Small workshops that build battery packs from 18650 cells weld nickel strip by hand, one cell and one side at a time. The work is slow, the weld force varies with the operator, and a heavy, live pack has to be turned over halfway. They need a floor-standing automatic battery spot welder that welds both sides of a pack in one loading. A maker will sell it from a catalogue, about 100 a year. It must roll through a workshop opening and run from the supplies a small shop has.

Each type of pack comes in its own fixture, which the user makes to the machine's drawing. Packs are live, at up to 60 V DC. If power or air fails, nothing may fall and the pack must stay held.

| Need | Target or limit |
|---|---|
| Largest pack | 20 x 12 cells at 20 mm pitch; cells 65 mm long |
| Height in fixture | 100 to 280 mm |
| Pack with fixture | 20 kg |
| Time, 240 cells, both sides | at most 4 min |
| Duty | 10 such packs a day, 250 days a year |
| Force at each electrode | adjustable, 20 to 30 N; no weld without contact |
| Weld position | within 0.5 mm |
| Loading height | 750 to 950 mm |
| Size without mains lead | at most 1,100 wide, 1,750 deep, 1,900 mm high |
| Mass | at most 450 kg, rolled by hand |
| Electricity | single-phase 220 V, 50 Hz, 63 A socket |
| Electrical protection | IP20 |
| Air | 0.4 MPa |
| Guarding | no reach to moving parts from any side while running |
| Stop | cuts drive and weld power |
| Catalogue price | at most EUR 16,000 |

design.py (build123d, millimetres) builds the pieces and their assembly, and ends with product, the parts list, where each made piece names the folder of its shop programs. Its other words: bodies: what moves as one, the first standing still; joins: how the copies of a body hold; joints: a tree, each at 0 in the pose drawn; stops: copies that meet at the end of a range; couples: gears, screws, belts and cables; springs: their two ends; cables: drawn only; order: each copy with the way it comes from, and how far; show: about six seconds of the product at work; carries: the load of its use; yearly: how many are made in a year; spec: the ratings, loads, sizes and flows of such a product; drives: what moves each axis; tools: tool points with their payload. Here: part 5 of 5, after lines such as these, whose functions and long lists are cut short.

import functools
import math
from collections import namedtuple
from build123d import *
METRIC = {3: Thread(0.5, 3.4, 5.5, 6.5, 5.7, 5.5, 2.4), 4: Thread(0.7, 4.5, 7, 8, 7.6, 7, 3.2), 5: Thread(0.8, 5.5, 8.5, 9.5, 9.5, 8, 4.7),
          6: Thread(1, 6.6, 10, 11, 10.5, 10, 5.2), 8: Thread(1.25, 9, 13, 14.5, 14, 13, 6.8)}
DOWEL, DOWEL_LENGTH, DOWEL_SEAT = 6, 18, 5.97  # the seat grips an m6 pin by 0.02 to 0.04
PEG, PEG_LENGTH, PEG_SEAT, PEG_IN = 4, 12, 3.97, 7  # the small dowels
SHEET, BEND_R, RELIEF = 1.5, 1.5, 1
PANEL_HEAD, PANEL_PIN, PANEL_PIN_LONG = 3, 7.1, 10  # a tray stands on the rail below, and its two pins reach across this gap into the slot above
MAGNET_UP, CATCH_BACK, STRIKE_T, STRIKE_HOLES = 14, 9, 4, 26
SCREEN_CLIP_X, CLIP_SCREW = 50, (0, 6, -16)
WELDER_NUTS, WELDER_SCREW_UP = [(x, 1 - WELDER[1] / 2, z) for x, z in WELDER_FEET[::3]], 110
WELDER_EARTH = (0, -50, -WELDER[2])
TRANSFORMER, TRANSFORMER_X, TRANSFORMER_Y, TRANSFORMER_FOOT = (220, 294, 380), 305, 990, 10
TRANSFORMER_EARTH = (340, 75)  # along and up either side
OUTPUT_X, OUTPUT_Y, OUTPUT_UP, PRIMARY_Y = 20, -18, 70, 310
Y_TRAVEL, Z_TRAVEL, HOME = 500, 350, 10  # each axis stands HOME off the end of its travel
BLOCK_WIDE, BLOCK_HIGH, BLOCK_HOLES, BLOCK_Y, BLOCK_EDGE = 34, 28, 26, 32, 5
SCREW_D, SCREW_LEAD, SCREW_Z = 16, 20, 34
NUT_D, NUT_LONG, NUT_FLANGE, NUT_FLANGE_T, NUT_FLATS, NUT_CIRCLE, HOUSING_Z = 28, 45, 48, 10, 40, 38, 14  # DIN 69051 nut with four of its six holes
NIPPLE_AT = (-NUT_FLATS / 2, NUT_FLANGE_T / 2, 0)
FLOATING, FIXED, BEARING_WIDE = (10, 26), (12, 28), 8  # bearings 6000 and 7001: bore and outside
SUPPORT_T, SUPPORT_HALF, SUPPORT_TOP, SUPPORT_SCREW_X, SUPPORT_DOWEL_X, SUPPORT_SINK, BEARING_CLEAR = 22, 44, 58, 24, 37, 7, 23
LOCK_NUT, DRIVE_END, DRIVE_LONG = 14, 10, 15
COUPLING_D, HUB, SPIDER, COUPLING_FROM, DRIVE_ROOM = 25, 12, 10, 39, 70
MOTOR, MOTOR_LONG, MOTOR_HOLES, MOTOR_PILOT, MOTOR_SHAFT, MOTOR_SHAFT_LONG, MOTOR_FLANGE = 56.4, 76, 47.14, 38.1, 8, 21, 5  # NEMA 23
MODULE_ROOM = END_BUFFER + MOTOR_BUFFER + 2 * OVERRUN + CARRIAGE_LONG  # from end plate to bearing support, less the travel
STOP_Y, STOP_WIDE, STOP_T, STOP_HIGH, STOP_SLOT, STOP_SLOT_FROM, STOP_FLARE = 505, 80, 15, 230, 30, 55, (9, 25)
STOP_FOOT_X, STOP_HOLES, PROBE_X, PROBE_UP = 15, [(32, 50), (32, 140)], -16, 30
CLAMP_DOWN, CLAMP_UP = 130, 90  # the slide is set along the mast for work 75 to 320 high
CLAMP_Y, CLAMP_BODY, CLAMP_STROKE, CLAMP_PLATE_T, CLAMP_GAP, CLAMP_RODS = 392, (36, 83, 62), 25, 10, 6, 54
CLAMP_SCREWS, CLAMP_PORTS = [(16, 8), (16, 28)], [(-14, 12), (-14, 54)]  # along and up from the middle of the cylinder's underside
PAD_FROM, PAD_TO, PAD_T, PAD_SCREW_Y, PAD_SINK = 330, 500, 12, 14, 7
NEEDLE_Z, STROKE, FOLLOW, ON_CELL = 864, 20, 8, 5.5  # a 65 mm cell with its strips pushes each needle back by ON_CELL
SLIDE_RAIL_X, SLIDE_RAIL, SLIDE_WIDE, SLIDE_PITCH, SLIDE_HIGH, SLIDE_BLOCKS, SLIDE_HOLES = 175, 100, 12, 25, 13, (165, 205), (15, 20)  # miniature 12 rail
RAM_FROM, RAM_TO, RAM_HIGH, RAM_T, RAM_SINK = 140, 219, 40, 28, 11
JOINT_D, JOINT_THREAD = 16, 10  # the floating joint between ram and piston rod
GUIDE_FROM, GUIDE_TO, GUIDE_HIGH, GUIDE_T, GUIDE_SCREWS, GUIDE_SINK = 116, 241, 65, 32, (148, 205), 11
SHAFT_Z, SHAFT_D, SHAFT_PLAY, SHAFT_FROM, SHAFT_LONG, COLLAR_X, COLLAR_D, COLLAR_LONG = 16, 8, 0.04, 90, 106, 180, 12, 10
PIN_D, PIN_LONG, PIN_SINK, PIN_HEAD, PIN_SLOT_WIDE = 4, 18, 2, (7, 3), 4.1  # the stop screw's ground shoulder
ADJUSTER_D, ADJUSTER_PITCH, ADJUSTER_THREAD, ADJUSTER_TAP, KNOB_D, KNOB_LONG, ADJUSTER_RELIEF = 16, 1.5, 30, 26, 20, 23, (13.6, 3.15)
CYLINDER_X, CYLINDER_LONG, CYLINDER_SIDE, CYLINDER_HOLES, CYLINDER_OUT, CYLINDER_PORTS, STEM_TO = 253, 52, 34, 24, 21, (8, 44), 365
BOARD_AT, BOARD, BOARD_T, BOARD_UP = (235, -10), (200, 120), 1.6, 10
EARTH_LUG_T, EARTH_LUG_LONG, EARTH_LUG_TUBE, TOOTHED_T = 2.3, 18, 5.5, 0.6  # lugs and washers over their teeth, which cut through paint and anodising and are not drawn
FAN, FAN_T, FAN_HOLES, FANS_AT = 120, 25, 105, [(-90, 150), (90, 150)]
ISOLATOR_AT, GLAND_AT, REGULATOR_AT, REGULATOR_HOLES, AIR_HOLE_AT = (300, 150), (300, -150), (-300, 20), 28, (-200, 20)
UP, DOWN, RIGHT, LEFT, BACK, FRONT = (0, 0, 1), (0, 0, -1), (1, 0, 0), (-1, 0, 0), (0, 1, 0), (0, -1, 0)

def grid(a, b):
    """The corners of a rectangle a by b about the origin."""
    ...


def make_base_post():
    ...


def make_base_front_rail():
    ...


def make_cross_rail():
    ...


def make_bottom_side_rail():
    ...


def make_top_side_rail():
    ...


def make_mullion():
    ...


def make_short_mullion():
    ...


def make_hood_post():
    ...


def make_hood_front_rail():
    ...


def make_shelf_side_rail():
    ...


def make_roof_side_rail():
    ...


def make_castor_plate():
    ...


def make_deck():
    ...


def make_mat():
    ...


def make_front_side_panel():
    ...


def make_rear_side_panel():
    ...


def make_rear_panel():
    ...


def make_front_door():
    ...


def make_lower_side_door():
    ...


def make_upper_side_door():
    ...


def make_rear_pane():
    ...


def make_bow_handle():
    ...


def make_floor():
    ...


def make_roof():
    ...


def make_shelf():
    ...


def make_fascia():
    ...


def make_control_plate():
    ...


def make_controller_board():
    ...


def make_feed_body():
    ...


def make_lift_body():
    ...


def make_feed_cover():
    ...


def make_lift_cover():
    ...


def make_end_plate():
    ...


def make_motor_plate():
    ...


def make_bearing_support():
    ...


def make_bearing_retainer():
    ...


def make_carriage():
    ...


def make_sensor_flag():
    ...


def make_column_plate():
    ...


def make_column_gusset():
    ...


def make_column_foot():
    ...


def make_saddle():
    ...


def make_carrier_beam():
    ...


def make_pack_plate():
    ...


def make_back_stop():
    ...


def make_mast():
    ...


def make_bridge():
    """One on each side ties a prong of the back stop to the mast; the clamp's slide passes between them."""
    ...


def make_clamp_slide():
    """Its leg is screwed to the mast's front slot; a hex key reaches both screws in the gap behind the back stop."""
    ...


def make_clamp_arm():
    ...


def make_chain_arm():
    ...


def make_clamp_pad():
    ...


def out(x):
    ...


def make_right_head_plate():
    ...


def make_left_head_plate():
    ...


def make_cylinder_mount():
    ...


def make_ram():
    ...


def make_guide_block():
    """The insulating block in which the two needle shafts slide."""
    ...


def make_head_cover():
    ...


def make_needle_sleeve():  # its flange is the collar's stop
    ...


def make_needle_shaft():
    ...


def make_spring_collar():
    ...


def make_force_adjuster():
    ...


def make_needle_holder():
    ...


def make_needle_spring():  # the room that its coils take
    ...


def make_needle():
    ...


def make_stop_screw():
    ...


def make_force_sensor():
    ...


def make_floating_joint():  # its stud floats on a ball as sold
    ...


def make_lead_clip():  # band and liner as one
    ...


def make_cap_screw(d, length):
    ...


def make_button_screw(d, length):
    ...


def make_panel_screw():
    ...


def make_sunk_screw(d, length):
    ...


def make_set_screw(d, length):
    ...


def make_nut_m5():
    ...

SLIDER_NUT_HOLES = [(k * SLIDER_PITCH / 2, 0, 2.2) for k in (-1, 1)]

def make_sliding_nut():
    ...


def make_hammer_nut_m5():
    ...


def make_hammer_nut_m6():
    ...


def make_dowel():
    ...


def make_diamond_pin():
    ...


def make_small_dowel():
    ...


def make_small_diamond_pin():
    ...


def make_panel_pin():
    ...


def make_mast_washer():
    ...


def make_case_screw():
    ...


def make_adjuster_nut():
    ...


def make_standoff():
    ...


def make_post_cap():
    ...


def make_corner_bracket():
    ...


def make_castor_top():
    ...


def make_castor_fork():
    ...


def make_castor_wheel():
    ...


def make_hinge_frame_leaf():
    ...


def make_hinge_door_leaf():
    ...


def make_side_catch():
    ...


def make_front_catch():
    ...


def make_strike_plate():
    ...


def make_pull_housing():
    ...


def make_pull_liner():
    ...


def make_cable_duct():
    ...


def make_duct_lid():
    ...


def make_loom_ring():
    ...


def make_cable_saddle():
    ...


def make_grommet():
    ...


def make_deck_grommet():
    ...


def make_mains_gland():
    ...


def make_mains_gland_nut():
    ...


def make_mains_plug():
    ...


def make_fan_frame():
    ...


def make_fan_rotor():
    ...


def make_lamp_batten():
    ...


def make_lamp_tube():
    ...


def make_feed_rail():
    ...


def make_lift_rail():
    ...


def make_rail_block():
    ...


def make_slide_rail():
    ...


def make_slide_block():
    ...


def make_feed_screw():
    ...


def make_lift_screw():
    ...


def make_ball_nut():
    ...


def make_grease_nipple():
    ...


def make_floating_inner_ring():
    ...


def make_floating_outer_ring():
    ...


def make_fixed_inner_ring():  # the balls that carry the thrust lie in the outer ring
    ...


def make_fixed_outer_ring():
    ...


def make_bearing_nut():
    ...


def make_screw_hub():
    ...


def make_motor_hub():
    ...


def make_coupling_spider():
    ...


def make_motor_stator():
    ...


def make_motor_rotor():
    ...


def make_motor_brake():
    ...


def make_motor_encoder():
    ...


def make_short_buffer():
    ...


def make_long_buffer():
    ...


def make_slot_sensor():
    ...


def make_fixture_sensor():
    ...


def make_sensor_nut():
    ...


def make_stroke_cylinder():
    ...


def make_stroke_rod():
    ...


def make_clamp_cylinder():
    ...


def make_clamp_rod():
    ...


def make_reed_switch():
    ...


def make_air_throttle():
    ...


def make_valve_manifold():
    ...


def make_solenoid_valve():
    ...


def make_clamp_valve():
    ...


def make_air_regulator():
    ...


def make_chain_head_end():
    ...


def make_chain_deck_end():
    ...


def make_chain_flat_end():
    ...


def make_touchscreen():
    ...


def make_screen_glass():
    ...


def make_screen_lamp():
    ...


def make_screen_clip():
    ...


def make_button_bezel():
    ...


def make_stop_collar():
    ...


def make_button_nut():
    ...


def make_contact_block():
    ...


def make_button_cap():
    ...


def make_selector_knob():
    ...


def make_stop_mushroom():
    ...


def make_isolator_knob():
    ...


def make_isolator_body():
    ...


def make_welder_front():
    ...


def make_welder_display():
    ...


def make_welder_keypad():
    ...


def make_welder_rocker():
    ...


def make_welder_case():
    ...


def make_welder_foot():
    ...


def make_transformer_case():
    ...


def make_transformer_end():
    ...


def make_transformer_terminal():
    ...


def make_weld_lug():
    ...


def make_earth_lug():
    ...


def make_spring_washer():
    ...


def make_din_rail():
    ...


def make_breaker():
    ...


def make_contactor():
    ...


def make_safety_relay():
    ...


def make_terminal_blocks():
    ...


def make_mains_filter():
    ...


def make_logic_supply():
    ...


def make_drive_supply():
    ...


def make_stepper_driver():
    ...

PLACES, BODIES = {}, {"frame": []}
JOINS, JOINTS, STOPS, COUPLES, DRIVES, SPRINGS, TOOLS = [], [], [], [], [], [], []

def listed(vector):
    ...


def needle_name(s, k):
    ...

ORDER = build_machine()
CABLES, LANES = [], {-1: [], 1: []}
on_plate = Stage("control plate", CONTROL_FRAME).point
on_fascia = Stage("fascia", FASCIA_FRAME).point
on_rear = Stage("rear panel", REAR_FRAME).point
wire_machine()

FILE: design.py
# ---------------------------------------------------------------- parts list

def made(material, finish, *names, **more):
    return {name: {"folder": name.lower().replace(" ", "_"), "material": material, "finish": finish, **more} for name in names}


def bought(unit, material, finish, grams, threads=(), **more):
    return {"bought": unit, "material": material, "finish": finish, "grams": grams, **({"threads": list(threads)} if threads else {}), **more}


def thread(d, points, way, depth, male=False, pitch=None):
    return [{"male": male, "d": d, "pitch": pitch or METRIC[d].pitch, "from": listed(p), "to": listed(Vector(p) + Vector(way) * depth)} for p in points]


def screw_threads(travel):
    shoulder = travel + MODULE_ROOM + SUPPORT_T
    return thread(SCREW_D, [(0, 0, 0)], BACK, shoulder - 2 * BEARING_WIDE, True, SCREW_LEAD) + thread(FIXED[0], [(0, shoulder, 0)], BACK, LOCK_NUT, True, 1)


STANDARDS = {"Cap": "ISO4762", "Button": "ISO7380", "Sunk": "ISO10642", "Set": "ISO4026"}
ORIGIN = [(0, 0, 0)]
SILVER, BLACK, GREY, WHITE = "anodised aluminium", "black anodised", "#b4b6ac paint", "#f2f2ee paint"
GUIDE_15 = "profile rail and carriage 15, standard, two carriages, 11.4 kN"
GUIDE_12 = "profile rail and carriage miniature 12, standard, two carriages, 2.84 kN"
BALL_SCREW = "ball screw and nut 16 x 20, ends machined"
STEPPER = "closed-loop NEMA 23 stepper motor 56 x 76, 1.9 N m, 4.2 A, 1000-line encoder, with 24 V 2 N m spring brake"
COUPLING = "jaw coupling 25 x 34, bores 8 and 10, with set screws"
ANGULAR = "angular contact ball bearing 7001-2RS, sealed both sides, 12 x 28 x 8"
CASTOR = "heavy-duty swivel castor with side brake, top plate 80 x 80, 75 x 45 polyurethane, 300 kg"
HINGE = "die-cast profile hinge 46 x 60"
PULL = "snap-in recessed pull 112 x 42"
DUCT = "slotted cable duct 40 x 28 with lid"
FAN_UNIT = "axial fan 120 x 120 x 25, 24 V 4 W, 135 m3/h"
LAMP = "LED tube lamp 24 V 5 W"
STROKE_UNIT = "compact air cylinder 20 x 20, adjustable stroke, with two reed switches 24 V"
CLAMP_UNIT = "guided compact air cylinder 20 x 25, with two reed switches 24 V"
VALVES = "manifold with three pneumatic solenoid valves 5/2, 24 V DC 3 W: two with spring return, one with two coils, a detent and a check valve in its supply"
TOUCHSCREEN = "touchscreen 10.1 inch, 24 V 10 W, RS-485"
OPERATOR = "22 mm panel switch (push button, selector or latching emergency stop) with contact blocks"
ISOLATOR = "rotary mains isolator switch 63 A, 2-pole"
WELDER_UNIT = "spot weld controller 220 V, 5000 A, with current monitor and its own fuse and thermal cut-out"
TRANSFORMER_UNIT = "cased weld transformer 5 kVA with thermal cut-out"

PIECES = {
    **made("aluminium 6063-T6", SILVER, "Base post", "Base front rail", "Cross rail", "Bottom side rail", "Top side rail", "Mullion", "Short mullion", "Hood post",
           "Hood front rail", "Shelf side rail", "Roof side rail", "Mast", "Feed body", "Lift body", "Carriage"),
    **made("aluminium 6063-T6", WHITE, "Feed cover", "Lift cover"),
    **made("aluminium 6061-T6", SILVER, "Deck", "Saddle", "Carrier beam", "Bridge", "Clamp slide", "Clamp arm", "Column plate", "Column foot"),
    **made("aluminium 6061-T6", SILVER, "Back stop", threads=thread(12, [(PROBE_X, STOP_T / 2, PROBE_UP)], FRONT, STOP_T, pitch=1)),
    **made("aluminium 6061-T6", BLACK, "End plate", "Motor plate", "Bearing support", "Column gusset", "Right head plate", "Left head plate", "Cylinder mount", "Ram"),
    **made("mild steel S235", "zinc steel", "Castor plate", "Bearing retainer"),
    **made("steel DC01", GREY, "Front side panel", "Rear side panel", "Rear panel", "Front door", "Floor", "Roof", "Shelf", "Fascia"),
    **made("steel DC01", "black paint", "Head cover", "Chain arm"),
    **made("aluminium 6061-T6", "aluminium", "Control plate"),  # bare, because it is the earth bar
    **made("stainless steel 304", "stainless steel", "Bow handle", "Sensor flag"),
    **made("rubber NBR", "#40c0a0 rubber", "Mat"),
    **made("PC", "clear", "Lower side door", "Upper side door", "Rear pane"),
    **made("phenolic laminate", "#f0efe8 plastic", "Pack plate", "Clamp pad"),
    **made("phenolic laminate", "black plastic", "Guide block",
           threads=thread(ADJUSTER_D, [(out(GUIDE_TO), 0, k * SHAFT_Z) for k in (-1, 1)], LEFT, ADJUSTER_TAP, pitch=ADJUSTER_PITCH)),
    **made("stainless steel 303", "stainless steel", "Force adjuster", threads=thread(ADJUSTER_D, ORIGIN, UP, ADJUSTER_THREAD - ADJUSTER_RELIEF[1], True, ADJUSTER_PITCH)),
    **made("stainless steel 303", "stainless steel", "Needle shaft", "Spring collar"),
    **made("phosphor bronze", "bronze", "Needle sleeve"),
    **made("brass C360", "brass", "Needle holder"),
    **made("spring steel", "spring steel", "Needle spring"),
    **made("FR4", "green", "Controller board"),
    **{name: {"bought": f"{STANDARDS[name.split()[0]]} {name.split()[-1]}", "finish": "zinc steel"} for name in sorted(PLACES) if " screw M" in name and name.split()[0] in STANDARDS},
    "Button screw M4x25": {"bought": "ISO7380 M4x25", "finish": "blackened steel"},
    "Nut M5": {"bought": "ISO4032 M5", "finish": "zinc steel"},
    "Dowel": {"bought": f"ISO2338 {DOWEL}x{DOWEL_LENGTH}"},
    "Small dowel": {"bought": f"ISO2338 {PEG}x{PEG_LENGTH}"},
    "Diamond pin": bought("diamond locating pin 6 m6 x 18, hardened", "steel", "ground steel", 3.2),
    "Small diamond pin": bought("diamond locating pin 4 m6 x 12, hardened", "steel", "ground steel", 1),
    "Panel pin": {"bought": f"STANDOFF M5x{PANEL_PIN_LONG}", "finish": "zinc steel"},
    "Mast washer": bought("mudguard washer 8.4 x 30 x 1.5", "mild steel", "zinc steel", 7.7),
    "Needle": bought("spot welding needle 3 x 33, tip 1.5, alumina-dispersion copper C15760", "copper C15760", "copper", 1.9),
    "Stop screw": bought("shoulder screw 4 x 18, thread M3", "steel", "blackened steel", 2.8, thread(3, ORIGIN, DOWN, SHAFT_D - PIN_SINK - 0.5, True)),
    "Force sensor": bought("inductive proximity sensor 8 x 8 x 40, side face, 2 mm range, weld-field immune, 24 V NPN", "zinc", "black plastic", 11),
    "Floating joint": bought("floating joint M6 for a piston rod, takes 0.5 mm and 5 degrees", "steel", "nickel", 24,
                             thread(6, ORIGIN, DOWN, JOINT_THREAD, True) + thread(6, [(0, 0, GUIDE_TO - RAM_TO)], DOWN, JOINT_THREAD + 1)),
    "Lead clip": bought("cushioned steel cable clamp for a 14 mm weld lead, one M5 hole", "mild steel", "black rubber", 7.8),
    "Grease nipple": bought("straight M6 grease fitting for a ball nut", "steel", "zinc steel", 3.1, thread(6, ORIGIN, DOWN, 5.5, True)),
    **{f"Hammer nut M{m}": bought(f"hammer nut for profile 40, slot 8, M{m}, steel, with spring leaf", "mild steel", "zinc steel", 4.6, thread(m, [(0, 0, 2.2)], DOWN, 7.2)) for m in (5, 6)},
    "Sliding nut": bought("sliding bar nut for slot 8, 60 long, two M6 holes 40 apart", "mild steel", "zinc steel", 47, thread(6, SLIDER_NUT_HOLES, DOWN, 7.2)),
    "Adjuster nut": bought("hex lock nut M16x1.5, 19 across flats, 2.8 high", "brass", "nickel", 2.6, thread(16, ORIGIN, UP, 2.8, pitch=ADJUSTER_PITCH)),
    "Standoff": bought("male-female hexagon standoff M3 x 10 + 6", "brass", "brass", 2, thread(3, ORIGIN, DOWN, 6, True) + thread(3, [(0, 0, BOARD_UP)], DOWN, 7.5)),
    "Post cap": bought("end cap for profile 40 x 40", "PA6", "black plastic", 7),
    "Corner bracket": bought("die-cast corner bracket for profile 40", "aluminium", "aluminium", 35),
    "Castor top": bought(CASTOR, "mild steel", "zinc steel", 300),
    "Castor fork": bought(CASTOR, "mild steel", "#2c4434 paint", 340),
    "Castor wheel": bought(CASTOR, "polyurethane on PA6", "#1e2a22 plastic", 240),
    "Hinge frame leaf": bought(HINGE, "zinc", "zinc", 55),
    "Hinge door leaf": bought(HINGE, "zinc", "zinc", 45),
    "Side catch": bought("magnetic catch for profile 40, 3 kg", "PA6", "grey plastic", 18),
    "Switch catch": bought("magnetic catch for profile 40, 3 kg, with two-channel guard switch 24 V", "PA6", "grey plastic", 22),
    "Front catch": bought("magnetic catch for profile 40, long, 4 kg", "PA6", "grey plastic", 22),
    "Strike plate": bought("strike plate 38 x 14 x 4, tapped M4", "mild steel", "zinc steel", 16, thread(4, [(0, k * STRIKE_HOLES / 2) for k in (-1, 1)], UP, STRIKE_T)),
    "Pull housing": bought(PULL, "ABS", "black plastic", 16),
    "Pull liner": bought(PULL, "aluminium", "aluminium", 22),
    "Cable duct": bought(DUCT, "PVC", "#d8dadf plastic", 95),
    "Duct lid": bought(DUCT, "PVC", "#d8dadf plastic", 50),
    "Loom ring": bought("cable routing ring 44 x 63", "PA6", "black plastic", 9),
    "Cable saddle": bought("cable saddle with strap for profile 40, M5", "PA6", "black plastic", 3),
    "Deck grommet": bought("rubber grommet for a 32 mm hole, bore 29, 12 mm wall", "rubber", "black rubber", 4, flexible=True),
    "Grommet": bought("rubber grommet for a 14 mm hole, 14 x 10, 1.5 mm panel", "rubber", "black rubber", 1, flexible=True),
    "Mains gland": bought("cable gland M25 x 1.5, cable 9 to 17 mm, nylon, IP68", "PA6", "light grey plastic", 19, thread(25, ORIGIN, DOWN, 10, True, 1.5)),
    "Mains gland nut": bought("lock nut M25 x 1.5, 32 across flats, 6 high", "PA6", "light grey plastic", 3, thread(25, ORIGIN, UP, 6, pitch=1.5)),
    "Mains plug": bought("mains plug IEC 60309, 2 poles and earth, 230 V 63 A", "PA6", "blue plastic", 620),
    "Fan frame": bought(FAN_UNIT, "PBT-GF30", "black plastic", 102, thread(4, grid(FAN_HOLES, FAN_HOLES), UP, 10)),
    "Fan rotor": bought(FAN_UNIT, "PBT-GF30", "dark grey plastic", 70),
    "Lamp batten": bought(LAMP, "PC", "white plastic", 90),
    "Lamp tube": bought(LAMP, "PC", "#ffffff plastic", 40),
    "Feed rail": bought(GUIDE_15, "bearing steel", "ground steel", 1010),
    "Lift rail": bought(GUIDE_15, "bearing steel", "ground steel", 790),
    "Rail block": bought(GUIDE_15, "bearing steel", "ground steel", 180, thread(4, [(x, y, BLOCK_HIGH) for x, y in grid(BLOCK_HOLES, BLOCK_HOLES)], DOWN, 5)),
    "Slide rail": bought(GUIDE_12, "bearing steel", "ground steel", 65),
    "Slide block": bought(GUIDE_12, "bearing steel", "ground steel", 34, thread(3, [(x, y, SLIDE_HIGH) for y, x in grid(*SLIDE_HOLES)], DOWN, 3.5)),
    "Feed screw": bought(BALL_SCREW, "bearing steel", "bright steel", 1080, screw_threads(Y_TRAVEL)),
    "Lift screw": bought(BALL_SCREW, "bearing steel", "bright steel", 860, screw_threads(Z_TRAVEL)),
    "Ball nut": bought(BALL_SCREW, "bearing steel", "grey steel", 230, thread(SCREW_D, [(0, NUT_FLANGE_T, 0)], FRONT, NUT_FLANGE_T + NUT_LONG, pitch=SCREW_LEAD)
                       + thread(6, [NIPPLE_AT], RIGHT, 7)),
    "Floating inner ring": bought("deep groove ball bearing 6000-2RS, 10 x 26 x 8", "bearing steel", "ground steel", 6),
    "Floating outer ring": bought("deep groove ball bearing 6000-2RS, 10 x 26 x 8", "bearing steel", "ground steel", 13),
    "Fixed inner ring": bought(ANGULAR, "bearing steel", "ground steel", 7),
    "Fixed outer ring": bought(ANGULAR, "bearing steel", "ground steel", 15),
    "Bearing nut": bought("self-locking bearing nut M12 x 1", "steel", "blackened steel", 12, thread(FIXED[0], ORIGIN, UP, LOCK_NUT, pitch=1)),
    "Screw hub": bought(COUPLING, "aluminium", "aluminium", 15, thread(4, [(0, HUB / 2, COUPLING_D / 2)], DOWN, (COUPLING_D - DRIVE_END) / 2)),
    "Motor hub": bought(COUPLING, "aluminium", "aluminium", 16, thread(4, [(0, 1.5 * HUB + SPIDER, COUPLING_D / 2)], DOWN, (COUPLING_D - MOTOR_SHAFT) / 2)),
    "Coupling spider": bought(COUPLING, "TPU", "red plastic", 4),
    "Motor stator": bought(STEPPER, "steel", "black paint", 760),
    "Motor rotor": bought(STEPPER, "steel", "bright steel", 340),
    "Motor brake": bought(STEPPER, "steel", "dark grey paint", 420),
    "Motor encoder": bought(STEPPER, "PA6", "black plastic", 70),
    "Short buffer": bought("polyurethane rubber buffer 20 x 20, 90 Shore A, stud M4", "rubber", "black rubber", 9, thread(4, ORIGIN, DOWN, 8, True)),
    "Long buffer": bought("polyurethane rubber buffer 20 x 25, 90 Shore A, stud M4", "rubber", "black rubber", 11, thread(4, ORIGIN, DOWN, 8, True)),
    "Slot sensor": bought("slot photoelectric sensor, 5 mm gap, 24 V NPN", "PBT-GF30", "black plastic", 6),
    "Fixture sensor": bought("capacitive proximity sensor M12 x 1, 24 V NPN", "brass", "black plastic", 22, thread(12, ORIGIN, UP, 32, True, 1)),
    "Sensor nut": bought("hex lock nut M12x1, 15 across flats, 2.5 high", "brass", "nickel", 1.7, thread(12, ORIGIN, UP, 2.5, pitch=1)),
    "Stroke cylinder": bought(STROKE_UNIT, "aluminium", "aluminium", 125, thread(5, [(CYLINDER_SIDE / 2, 0, z) for z in CYLINDER_PORTS], LEFT, 5)),
    "Stroke rod": bought(STROKE_UNIT, "stainless steel", "stainless steel", 80, thread(6, [(0, 0, GUIDE_TO - CYLINDER_X)], DOWN, 10, True)),
    "Clamp cylinder": bought(CLAMP_UNIT, "aluminium", "aluminium", 400, thread(5, [(CLAMP_BODY[0] / 2, y, z) for y, z in CLAMP_PORTS], LEFT, 5)
                             + [t for s in (-1, 1) for t in thread(5, [(s * CLAMP_BODY[0] / 2, y, z) for y, z in CLAMP_SCREWS], (-s, 0, 0), 10)]),
    "Clamp rod": bought(CLAMP_UNIT, "steel", "nickel", 330, thread(5, [(0, k * PAD_SCREW_Y, -CLAMP_GAP) for k in (-1, 1)], DOWN, CLAMP_PLATE_T)),
    "Stroke reed switch": bought(STROKE_UNIT, "PA6", "black plastic", 1),
    "Clamp reed switch": bought(CLAMP_UNIT, "PA6", "black plastic", 1),
    "Air throttle": bought("one-way flow control elbow M5, 4 mm tube", "brass", "nickel", 8, thread(5, ORIGIN, DOWN, 4, True)),
    "Valve manifold": bought(VALVES, "aluminium", "aluminium", 300),
    "Solenoid valve": bought(VALVES, "aluminium", "dark grey paint", 120),
    "Clamp valve": bought(VALVES, "aluminium", "dark grey paint", 175),
    "Air regulator": bought("air filter regulator G1/4 with shut-off and gauge, set to 0.35 MPa", "aluminium", "dark grey paint", 380, thread(4, [(k * REGULATOR_HOLES / 2, 0) for k in (-1, 1)], UP, 10)),
    "Chain head end": bought("cable chain 16 x 16, bend radius 55, 615 long, with its wall-type end bracket", "PA6-GF30", "black plastic", 14),  # the grams are the bracket's
    "Chain deck end": bought("cable chain end bracket 16 x 16, flange type", "PA6-GF30", "black plastic", 8),
    "Chain carrier end": bought("cable chain 16 x 16, bend radius 100, 815 long, with its flat-type end bracket", "PA6-GF30", "black plastic", 6),  # the grams are the bracket's
    "Chain flat end": bought("cable chain end bracket 16 x 16, flat type", "PA6-GF30", "black plastic", 6),
    "Touchscreen": bought(TOUCHSCREEN, "PC-ABS V0", "#38383e plastic", 850),
    "Screen glass": bought(TOUCHSCREEN, "PET", "#b4e4fa plastic", 140),
    "Screen lamp": bought(TOUCHSCREEN, "PC", "#f0c060 plastic", 0.1),
    "Screen clip": bought("mounting clip for the touchscreen, tapped M4", "mild steel", "zinc steel", 5, thread(4, [CLIP_SCREW], UP, 4)),
    **{name: bought(OPERATOR, "PA6", finish, 12, thread(22, [(0, 0, -1)], DOWN, 19, True, 1.5))
       for name, finish in (("Button bezel", "#2c2e30 plastic"), ("Selector bezel", "chrome"), ("Stop collar", "#e6c050 plastic"))},
    "Button nut": bought(OPERATOR, "PA6", "grey plastic", 2, thread(22, ORIGIN, UP, 6, pitch=1.5)),
    "Contact block": bought(OPERATOR, "PA6 V0", "grey plastic", 28, thread(22, [(0, 0, -12)], DOWN, 8, pitch=1.5)),
    "Green button": bought(OPERATOR, "PC", "#1f9470 plastic", 3),
    "Red button": bought(OPERATOR, "PC", "#d0484a plastic", 3),
    "Yellow button": bought(OPERATOR, "PC", "#e6c050 plastic", 3),
    "Selector knob": bought(OPERATOR, "PA6", "black plastic", 6),
    "Stop mushroom": bought(OPERATOR, "PC", "#d0484a plastic", 18),
    "Isolator knob": bought(ISOLATOR, "PA6 V0", "red plastic", 50, thread(22, [(0, 0, -1)], DOWN, 19, True, 1.5)),
    "Isolator body": bought(ISOLATOR, "PA6 V0", "grey plastic", 220, thread(22, [(0, 0, -SHEET)], DOWN, 20, pitch=1.5)),
    "Welder case": bought(WELDER_UNIT, "steel", "#c4c6c0 paint", 14000, thread(5, WELDER_NUTS, BACK, 10) + thread(5, [WELDER_EARTH], UP, 10)),
    "Welder front": bought(WELDER_UNIT, "steel", "#34344e paint", 850),
    "Welder display": bought(WELDER_UNIT, "PC", "#dce8ff plastic", 40),
    "Welder keypad": bought(WELDER_UNIT, "PET", "#b0b0bc plastic", 15),
    "Welder rocker": bought(WELDER_UNIT, "PC", "#f0cc70 plastic", 6),
    "Welder foot": bought(WELDER_UNIT, "PVC", "black plastic", 6),
    "Welder screw": bought(WELDER_UNIT, "steel", "nickel", 0.8),
    "Transformer case": bought(TRANSFORMER_UNIT, "steel", "#787c7c paint", 36500,
                               [t for s in (-1, 1) for t in thread(5, [(s * (TRANSFORMER[0] / 2 - 1), *TRANSFORMER_EARTH)], (-s, 0, 0), 10)]),
    "Transformer end": bought(TRANSFORMER_UNIT, "steel", "#26262e paint", 800),
    "Transformer screw": bought(TRANSFORMER_UNIT, "steel", "nickel", 0.8),
    "Transformer terminal": bought(TRANSFORMER_UNIT, "copper", "copper", 62, thread(8, [(0, OUTPUT_Y, 0)], DOWN, 12)),
    "Weld lug": bought("bare ring terminal 50 mm2, M8", "copper, tinned", "tin", 17),
    "Spring washer": bought("spring lock washer M8, DIN 127 B", "spring steel", "zinc steel", 1.6),
    "Earth lug": bought("toothed star ring terminal 6 mm2, M5, protective earth", "copper, tinned", "tin", 2),
    "Panel screw M5x12": bought("button head screw M5 x 12 with captive toothed lock washer", "steel", "zinc steel", 2.7, thread(5, ORIGIN, DOWN, 12 - TOOTHED_T, True)),
    "DIN rail": bought("DIN rail 35 x 7.5, 380 long", "mild steel", "zinc steel", 130),
    "Main breaker": bought("circuit breaker 2-pole D40 with 30 mA residual current trip (RCBO), DIN rail clip", "PA6 V0", "white plastic", 240),
    "Welder breaker": bought("circuit breaker 2-pole D20, DIN rail clip", "PA6 V0", "white plastic", 230),
    "Control breaker": bought("circuit breaker 2-pole D6, DIN rail clip", "PA6 V0", "white plastic", 220),
    "Contactor": bought("contactor 4-pole 40 A with mirror contact, coil 24 V DC, DIN rail clip", "PA6 V0", "dark grey plastic", 490),
    "Safety relay": bought("two-channel safety relay 24 V with monitored reset and contactor feedback, DIN rail clip", "PA6 V0", "yellow plastic", 200),
    "Terminal blocks": bought("terminal block, 10 poles, DIN rail clip", "PA6 V0", "grey plastic", 140),
    "Mains filter": bought("mains filter 250 V 6 A, with IP20 terminal covers", "steel", "nickel", 260),
    "Logic supply": bought("enclosed power supply 24 V 150 W, 6.5 A, with IP20 terminal covers", "aluminium", "aluminium", 480),
    "Drive supply": bought("enclosed power supply 48 V 600 W, 12.5 A, with IP20 terminal covers", "aluminium", "aluminium", 1300),
    "Stepper driver": bought("closed-loop stepper driver 48 V, 7 A peak, with brake output", "aluminium", "black paint", 280),
}


def copies(piece, shape):
    return [place * shape for place in PLACES[piece]]


if __name__ == "__main__":
    assembly = Compound(children=[
        *copies("Base post", make_base_post()),  # Base post
        *copies("Base front rail", make_base_front_rail()),  # Base front rail
        *copies("Cross rail", make_cross_rail()),  # Cross rail
        *copies("Bottom side rail", make_bottom_side_rail()),  # Bottom side rail
        *copies("Top side rail", make_top_side_rail()),  # Top side rail
        *copies("Mullion", make_mullion()),  # Mullion
        *copies("Short mullion", make_short_mullion()),  # Short mullion
        *copies("Hood post", make_hood_post()),  # Hood post
        *copies("Hood front rail", make_hood_front_rail()),  # Hood front rail
        *copies("Shelf side rail", make_shelf_side_rail()),  # Shelf side rail
        *copies("Roof side rail", make_roof_side_rail()),  # Roof side rail
        *copies("Mast", make_mast()),  # Mast
        *copies("Feed body", make_feed_body()),  # Feed body
        *copies("Lift body", make_lift_body()),  # Lift body
        *copies("Carriage", make_carriage()),  # Carriage
        *copies("Feed cover", make_feed_cover()),  # Feed cover
        *copies("Lift cover", make_lift_cover()),  # Lift cover
        *copies("Deck", make_deck()),  # Deck
        *copies("Saddle", make_saddle()),  # Saddle
        *copies("Carrier beam", make_carrier_beam()),  # Carrier beam
        *copies("Bridge", make_bridge()),  # Bridge
        *copies("Clamp slide", make_clamp_slide()),  # Clamp slide
        *copies("Clamp arm", make_clamp_arm()),  # Clamp arm
        *copies("Column plate", make_column_plate()),  # Column plate
        *copies("Column foot", make_column_foot()),  # Column foot
        *copies("Back stop", make_back_stop()),  # Back stop
        *copies("End plate", make_end_plate()),  # End plate
        *copies("Motor plate", make_motor_plate()),  # Motor plate
        *copies("Bearing support", make_bearing_support()),  # Bearing support
        *copies("Column gusset", make_column_gusset()),  # Column gusset
        *copies("Right head plate", make_right_head_plate()),  # Right head plate
        *copies("Left head plate", make_left_head_plate()),  # Left head plate
        *copies("Cylinder mount", make_cylinder_mount()),  # Cylinder mount
        *copies("Ram", make_ram()),  # Ram
        *copies("Castor plate", make_castor_plate()),  # Castor plate
        *copies("Bearing retainer", make_bearing_retainer()),  # Bearing retainer
        *copies("Front side panel", make_front_side_panel()),  # Front side panel
        *copies("Rear side panel", make_rear_side_panel()),  # Rear side panel
        *copies("Rear panel", make_rear_panel()),  # Rear panel
        *copies("Front door", make_front_door()),  # Front door
        *copies("Floor", make_floor()),  # Floor
        *copies("Roof", make_roof()),  # Roof
        *copies("Shelf", make_shelf()),  # Shelf
        *copies("Fascia", make_fascia()),  # Fascia
        *copies("Head cover", make_head_cover()),  # Head cover
        *copies("Chain arm", make_chain_arm()),  # Chain arm
        *copies("Control plate", make_control_plate()),  # Control plate
        *copies("Bow handle", make_bow_handle()),  # Bow handle
        *copies("Sensor flag", make_sensor_flag()),  # Sensor flag
        *copies("Mat", make_mat()),  # Mat
        *copies("Lower side door", make_lower_side_door()),  # Lower side door
        *copies("Upper side door", make_upper_side_door()),  # Upper side door
        *copies("Rear pane", make_rear_pane()),  # Rear pane
        *copies("Pack plate", make_pack_plate()),  # Pack plate
        *copies("Clamp pad", make_clamp_pad()),  # Clamp pad
        *copies("Guide block", make_guide_block()),  # Guide block
        *copies("Force adjuster", make_force_adjuster()),  # Force adjuster
        *copies("Needle shaft", make_needle_shaft()),  # Needle shaft
        *copies("Spring collar", make_spring_collar()),  # Spring collar
        *copies("Needle sleeve", make_needle_sleeve()),  # Needle sleeve
        *copies("Needle holder", make_needle_holder()),  # Needle holder
        *copies("Needle", make_needle()),  # Needle
        *copies("Needle spring", make_needle_spring()),  # Needle spring
        *copies("Controller board", make_controller_board()),  # Controller board
        *copies("Button screw M3x8", make_button_screw(3, 8)),  # Button screw M3x8
        *copies("Button screw M3x16", make_button_screw(3, 16)),  # Button screw M3x16

        *copies("Button screw M4x10", make_button_screw(4, 10)),  # Button screw M4x10
        *copies("Button screw M4x12", make_button_screw(4, 12)),  # Button screw M4x12
        *copies("Button screw M4x20", make_button_screw(4, 20)),  # Button screw M4x20
        *copies("Button screw M4x25", make_button_screw(4, 25)),  # Button screw M4x25
        *copies("Button screw M4x8", make_button_screw(4, 8)),  # Button screw M4x8
        *copies("Button screw M5x10", make_button_screw(5, 10)),  # Button screw M5x10
        *copies("Button screw M5x12", make_button_screw(5, 12)),  # Button screw M5x12
        *copies("Button screw M5x16", make_button_screw(5, 16)),  # Button screw M5x16
        *copies("Button screw M5x20", make_button_screw(5, 20)),  # Button screw M5x20
        *copies("Button screw M5x25", make_button_screw(5, 25)),  # Button screw M5x25
        *copies("Button screw M5x30", make_button_screw(5, 30)),  # Button screw M5x30
        *copies("Button screw M5x8", make_button_screw(5, 8)),  # Button screw M5x8
        *copies("Button screw M6x16", make_button_screw(6, 16)),  # Button screw M6x16
        *copies("Button screw M6x20", make_button_screw(6, 20)),  # Button screw M6x20
        *copies("Button screw M6x30", make_button_screw(6, 30)),  # Button screw M6x30
        *copies("Button screw M8x12", make_button_screw(8, 12)),  # Button screw M8x12
        *copies("Button screw M8x16", make_button_screw(8, 16)),  # Button screw M8x16
        *copies("Button screw M8x25", make_button_screw(8, 25)),  # Button screw M8x25
        *copies("Cap screw M3x10", make_cap_screw(3, 10)),  # Cap screw M3x10
        *copies("Cap screw M3x20", make_cap_screw(3, 20)),  # Cap screw M3x20
        *copies("Cap screw M4x10", make_cap_screw(4, 10)),  # Cap screw M4x10
        *copies("Cap screw M4x12", make_cap_screw(4, 12)),  # Cap screw M4x12
        *copies("Cap screw M4x16", make_cap_screw(4, 16)),  # Cap screw M4x16
        *copies("Cap screw M4x20", make_cap_screw(4, 20)),  # Cap screw M4x20
        *copies("Cap screw M4x30", make_cap_screw(4, 30)),  # Cap screw M4x30
        *copies("Cap screw M4x60", make_cap_screw(4, 60)),  # Cap screw M4x60
        *copies("Cap screw M5x12", make_cap_screw(5, 12)),  # Cap screw M5x12
        *copies("Cap screw M5x16", make_cap_screw(5, 16)),  # Cap screw M5x16
        *copies("Cap screw M5x20", make_cap_screw(5, 20)),  # Cap screw M5x20
        *copies("Cap screw M5x30", make_cap_screw(5, 30)),  # Cap screw M5x30
        *copies("Cap screw M6x16", make_cap_screw(6, 16)),  # Cap screw M6x16
        *copies("Cap screw M6x20", make_cap_screw(6, 20)),  # Cap screw M6x20
        *copies("Cap screw M6x30", make_cap_screw(6, 30)),  # Cap screw M6x30
        *copies("Cap screw M6x50", make_cap_screw(6, 50)),  # Cap screw M6x50
        *copies("Cap screw M8x25", make_cap_screw(8, 25)),  # Cap screw M8x25
        *copies("Cap screw M8x35", make_cap_screw(8, 35)),  # Cap screw M8x35
        *copies("Set screw M4x8", make_set_screw(4, 8)),  # Set screw M4x8
        *copies("Sunk screw M5x12", make_sunk_screw(5, 12)),  # Sunk screw M5x12
        *copies("Sunk screw M5x16", make_sunk_screw(5, 16)),  # Sunk screw M5x16
        *copies("Sunk screw M6x20", make_sunk_screw(6, 20)),  # Sunk screw M6x20
        *copies("Sunk screw M8x20", make_sunk_screw(8, 20)),  # Sunk screw M8x20
        *copies("Sunk screw M8x60", make_sunk_screw(8, 60)),  # Sunk screw M8x60
        *copies("Nut M5", make_nut_m5()),  # Nut M5
        *copies("Dowel", make_dowel()),  # Dowel
        *copies("Small dowel", make_small_dowel()),  # Small dowel
        *copies("Diamond pin", make_diamond_pin()),  # Diamond pin
        *copies("Small diamond pin", make_small_diamond_pin()),  # Small diamond pin
        *copies("Panel pin", make_panel_pin()),  # Panel pin
        *copies("Mast washer", make_mast_washer()),  # Mast washer
        *copies("Stop screw", make_stop_screw()),  # Stop screw
        *copies("Force sensor", make_force_sensor()),  # Force sensor
        *copies("Floating joint", make_floating_joint()),  # Floating joint
        *copies("Lead clip", make_lead_clip()),  # Lead clip
        *copies("Grease nipple", make_grease_nipple()),  # Grease nipple
        *copies("Hammer nut M5", make_hammer_nut_m5()),  # Hammer nut M5
        *copies("Hammer nut M6", make_hammer_nut_m6()),  # Hammer nut M6
        *copies("Sliding nut", make_sliding_nut()),  # Sliding nut
        *copies("Adjuster nut", make_adjuster_nut()),  # Adjuster nut
        *copies("Standoff", make_standoff()),  # Standoff
        *copies("Post cap", make_post_cap()),  # Post cap
        *copies("Corner bracket", make_corner_bracket()),  # Corner bracket
        *copies("Castor top", make_castor_top()),  # Castor top
        *copies("Castor fork", make_castor_fork()),  # Castor fork
        *copies("Castor wheel", make_castor_wheel()),  # Castor wheel
        *copies("Hinge frame leaf", make_hinge_frame_leaf()),  # Hinge frame leaf
        *copies("Hinge door leaf", make_hinge_door_leaf()),  # Hinge door leaf
        *copies("Side catch", make_side_catch()),  # Side catch
        *copies("Switch catch", make_side_catch()),  # Switch catch
        *copies("Front catch", make_front_catch()),  # Front catch
        *copies("Strike plate", make_strike_plate()),  # Strike plate
        *copies("Pull housing", make_pull_housing()),  # Pull housing
        *copies("Pull liner", make_pull_liner()),  # Pull liner
        *copies("Cable duct", make_cable_duct()),  # Cable duct
        *copies("Duct lid", make_duct_lid()),  # Duct lid
        *copies("Loom ring", make_loom_ring()),  # Loom ring
        *copies("Cable saddle", make_cable_saddle()),  # Cable saddle
        *copies("Deck grommet", make_deck_grommet()),  # Deck grommet
        *copies("Grommet", make_grommet()),  # Grommet
        *copies("Mains gland", make_mains_gland()),  # Mains gland
        *copies("Mains gland nut", make_mains_gland_nut()),  # Mains gland nut
        *copies("Mains plug", make_mains_plug()),  # Mains plug
        *copies("Fan frame", make_fan_frame()),  # Fan frame
        *copies("Fan rotor", make_fan_rotor()),  # Fan rotor
        *copies("Lamp batten", make_lamp_batten()),  # Lamp batten
        *copies("Lamp tube", make_lamp_tube()),  # Lamp tube
        *copies("Feed rail", make_feed_rail()),  # Feed rail
        *copies("Lift rail", make_lift_rail()),  # Lift rail
        *copies("Rail block", make_rail_block()),  # Rail block
        *copies("Slide rail", make_slide_rail()),  # Slide rail
        *copies("Slide block", make_slide_block()),  # Slide block
        *copies("Feed screw", make_feed_screw()),  # Feed screw
        *copies("Lift screw", make_lift_screw()),  # Lift screw
        *copies("Ball nut", make_ball_nut()),  # Ball nut
        *copies("Floating inner ring", make_floating_inner_ring()),  # Floating inner ring
        *copies("Floating outer ring", make_floating_outer_ring()),  # Floating outer ring
        *copies("Fixed inner ring", make_fixed_inner_ring()),  # Fixed inner ring
        *copies("Fixed outer ring", make_fixed_outer_ring()),  # Fixed outer ring
        *copies("Bearing nut", make_bearing_nut()),  # Bearing nut
        *copies("Screw hub", make_screw_hub()),  # Screw hub
        *copies("Motor hub", make_motor_hub()),  # Motor hub
        *copies("Coupling spider", make_coupling_spider()),  # Coupling spider
        *copies("Motor stator", make_motor_stator()),  # Motor stator
        *copies("Motor rotor", make_motor_rotor()),  # Motor rotor
        *copies("Motor brake", make_motor_brake()),  # Motor brake
        *copies("Motor encoder", make_motor_encoder()),  # Motor encoder
        *copies("Short buffer", make_short_buffer()),  # Short buffer
        *copies("Long buffer", make_long_buffer()),  # Long buffer
        *copies("Slot sensor", make_slot_sensor()),  # Slot sensor
        *copies("Fixture sensor", make_fixture_sensor()),  # Fixture sensor
        *copies("Sensor nut", make_sensor_nut()),  # Sensor nut
        *copies("Stroke cylinder", make_stroke_cylinder()),  # Stroke cylinder
        *copies("Stroke rod", make_stroke_rod()),  # Stroke rod
        *copies("Clamp cylinder", make_clamp_cylinder()),  # Clamp cylinder
        *copies("Clamp rod", make_clamp_rod()),  # Clamp rod
        *copies("Stroke reed switch", make_reed_switch()),  # Stroke reed switch
        *copies("Clamp reed switch", make_reed_switch()),  # Clamp reed switch
        *copies("Air throttle", make_air_throttle()),  # Air throttle
        *copies("Valve manifold", make_valve_manifold()),  # Valve manifold
        *copies("Solenoid valve", make_solenoid_valve()),  # Solenoid valve
        *copies("Clamp valve", make_clamp_valve()),  # Clamp valve
        *copies("Air regulator", make_air_regulator()),  # Air regulator
        *copies("Chain head end", make_chain_head_end()),  # Chain head end
        *copies("Chain deck end", make_chain_deck_end()),  # Chain deck end
        *copies("Chain carrier end", make_chain_flat_end()),  # Chain carrier end
        *copies("Chain flat end", make_chain_flat_end()),  # Chain flat end
        *copies("Touchscreen", make_touchscreen()),  # Touchscreen
        *copies("Screen glass", make_screen_glass()),  # Screen glass
        *copies("Screen lamp", make_screen_lamp()),  # Screen lamp
        *copies("Screen clip", make_screen_clip()),  # Screen clip
        *copies("Button bezel", make_button_bezel()),  # Button bezel
        *copies("Selector bezel", make_button_bezel()),  # Selector bezel
        *copies("Stop collar", make_stop_collar()),  # Stop collar
        *copies("Button nut", make_button_nut()),  # Button nut
        *copies("Contact block", make_contact_block()),  # Contact block
        *copies("Green button", make_button_cap()),  # Green button
        *copies("Red button", make_button_cap()),  # Red button
        *copies("Yellow button", make_button_cap()),  # Yellow button
        *copies("Selector knob", make_selector_knob()),  # Selector knob
        *copies("Stop mushroom", make_stop_mushroom()),  # Stop mushroom
        *copies("Isolator knob", make_isolator_knob()),  # Isolator knob
        *copies("Isolator body", make_isolator_body()),  # Isolator body
        *copies("Welder case", make_welder_case()),  # Welder case
        *copies("Welder front", make_welder_front()),  # Welder front
        *copies("Welder display", make_welder_display()),  # Welder display
        *copies("Welder keypad", make_welder_keypad()),  # Welder keypad
        *copies("Welder rocker", make_welder_rocker()),  # Welder rocker
        *copies("Welder foot", make_welder_foot()),  # Welder foot
        *copies("Welder screw", make_case_screw()),  # Welder screw
        *copies("Transformer case", make_transformer_case()),  # Transformer case
        *copies("Transformer end", make_transformer_end()),  # Transformer end
        *copies("Transformer screw", make_case_screw()),  # Transformer screw
        *copies("Transformer terminal", make_transformer_terminal()),  # Transformer terminal
        *copies("Weld lug", make_weld_lug()),  # Weld lug
        *copies("Spring washer", make_spring_washer()),  # Spring washer
        *copies("Earth lug", make_earth_lug()),  # Earth lug
        *copies("Panel screw M5x12", make_panel_screw()),  # Panel screw M5x12
        *copies("DIN rail", make_din_rail()),  # DIN rail
        *copies("Main breaker", make_breaker()),  # Main breaker
        *copies("Welder breaker", make_breaker()),  # Welder breaker
        *copies("Control breaker", make_breaker()),  # Control breaker
        *copies("Contactor", make_contactor()),  # Contactor
        *copies("Safety relay", make_safety_relay()),  # Safety relay
        *copies("Terminal blocks", make_terminal_blocks()),  # Terminal blocks
        *copies("Mains filter", make_mains_filter()),  # Mains filter
        *copies("Logic supply", make_logic_supply()),  # Logic supply
        *copies("Drive supply", make_drive_supply()),  # Drive supply
        *copies("Stepper driver", make_stepper_driver()),  # Stepper driver
    ])


def weld_point(**index):
    """Index to a cell, close both heads until the needles are pushed back against their springs, fire and open."""
    needles = [needle_name(s, k) for s in (-1, 1) for k in (-1, 1)]
    return [{"move": {name.replace("_", " "): value for name, value in index.items()}, "seconds": 0.5},
            {"move": {"left stroke": STROKE, "right stroke": STROKE, **dict.fromkeys(needles, ON_CELL)}, "seconds": 0.25},
            {"move": {"left stroke": 0, "right stroke": 0, **dict.fromkeys(needles, 0)}, "seconds": 0.2}]


product = {
    "name": "Automatic double-sided battery spot welder",
    "yearly": 100,
    "pieces": PIECES,
    "bodies": BODIES,
    "joins": JOINS,
    "joints": sorted(JOINTS, key=lambda joint: "needle" in joint["name"]),
    "stops": STOPS,
    "couples": COUPLES,
    "springs": SPRINGS,
    "drives": DRIVES,
    "tools": TOOLS,
    # 220 V 40 A: cord of 6 mm2, gland, isolator, main breaker with its 30 mA trip. From there 6 A go through the filter to both supplies, and 40 A through two poles of
    #   both contactors, in series, to a 20 A breaker and 2.5 mm2 for each weld controller (and on to its transformer). Every mains terminal is finger-safe or covered, IP20.
    # Earth: from the isolator's earth terminal to the rear panel and the control plate; from there to the deck, the base frame, each steel door and the shelf;
    #   from the deck to each transformer; from the shelf to each weld controller and the hood frame. Each wire has its own studs; toothed washers bond the other panels to the frames.
    # 48 V 12.5 A: drive supply, through the other two poles of both contactors, to three drivers of 7 A peak. Each has a cable to its 4.2 A motor, its encoder and its brake.
    # 24 V 6.5 A: logic supply to the terminal blocks; from there to the safety relay, both fans and the controller board (3 A fuse).
    #   Brakes, valves and weld triggers get theirs from the board, through a contact of the safety relay.
    # Board outputs: step, direction and enable to each driver, four valve coils, two weld triggers, two lamps; RS-485 and 24 V to the touchscreen.
    # Board inputs, each on a core of its own: nine slot sensors, six reed switches, four force sensors, the fixture sensor, four buttons, two selectors,
    #   and the state of three drivers, two weld controllers and the safety relay. A head fires only while both of its force sensors are on.
    # Board sockets: JST VH for safety relay, valves and fascia, PH for the touchscreen, XH for the rest; those of one series and pin count have one pin-out.
    # The stop mushroom and the switches of the eight hood doors lie in series in both channels of the safety relay. When it drops, both contactors take the 48 V from the
    #   drivers and the mains from the weld controllers, all three brakes close and the heads draw back. The clamp's valve stays in its detent, so the pack stays held.
    #   The relay arms again only on the yellow button's second contact, through both contactors' mirror contacts. The work opening has no light curtain.
    # Weld current, 5000 A for some milliseconds: from each transformer by two leads of 50 mm2 to the two needle holders of its head.
    # Air, 0.35 MPa: regulator, manifold, and two hoses from each valve to the throttles of its cylinder.
    "cables": CABLES,
    "order": ORDER,
    "carries": [{"on": ["Pack plate-1"], "newtons": 200}],
    "show": [{"light": True, "seconds": 0.2}, {"move": {"clamp height": CLAMP_UP}, "seconds": 0.4}, {"move": {"clamp": 20}, "seconds": 0.3},
             *weld_point(feed=60, left_lift=20, right_lift=20), *weld_point(left_lift=150, right_lift=150), *weld_point(feed=240, left_lift=280, right_lift=280),
             *weld_point(feed=420), *weld_point(left_lift=20, right_lift=20),
             {"move": {"feed": 0, "left lift": 0, "right lift": 0}, "seconds": 0.8}, {"move": {"clamp": 0}, "seconds": 0.3}],
    "spec": {"grams": 400000, "volts": 220, "ip": 20},
}
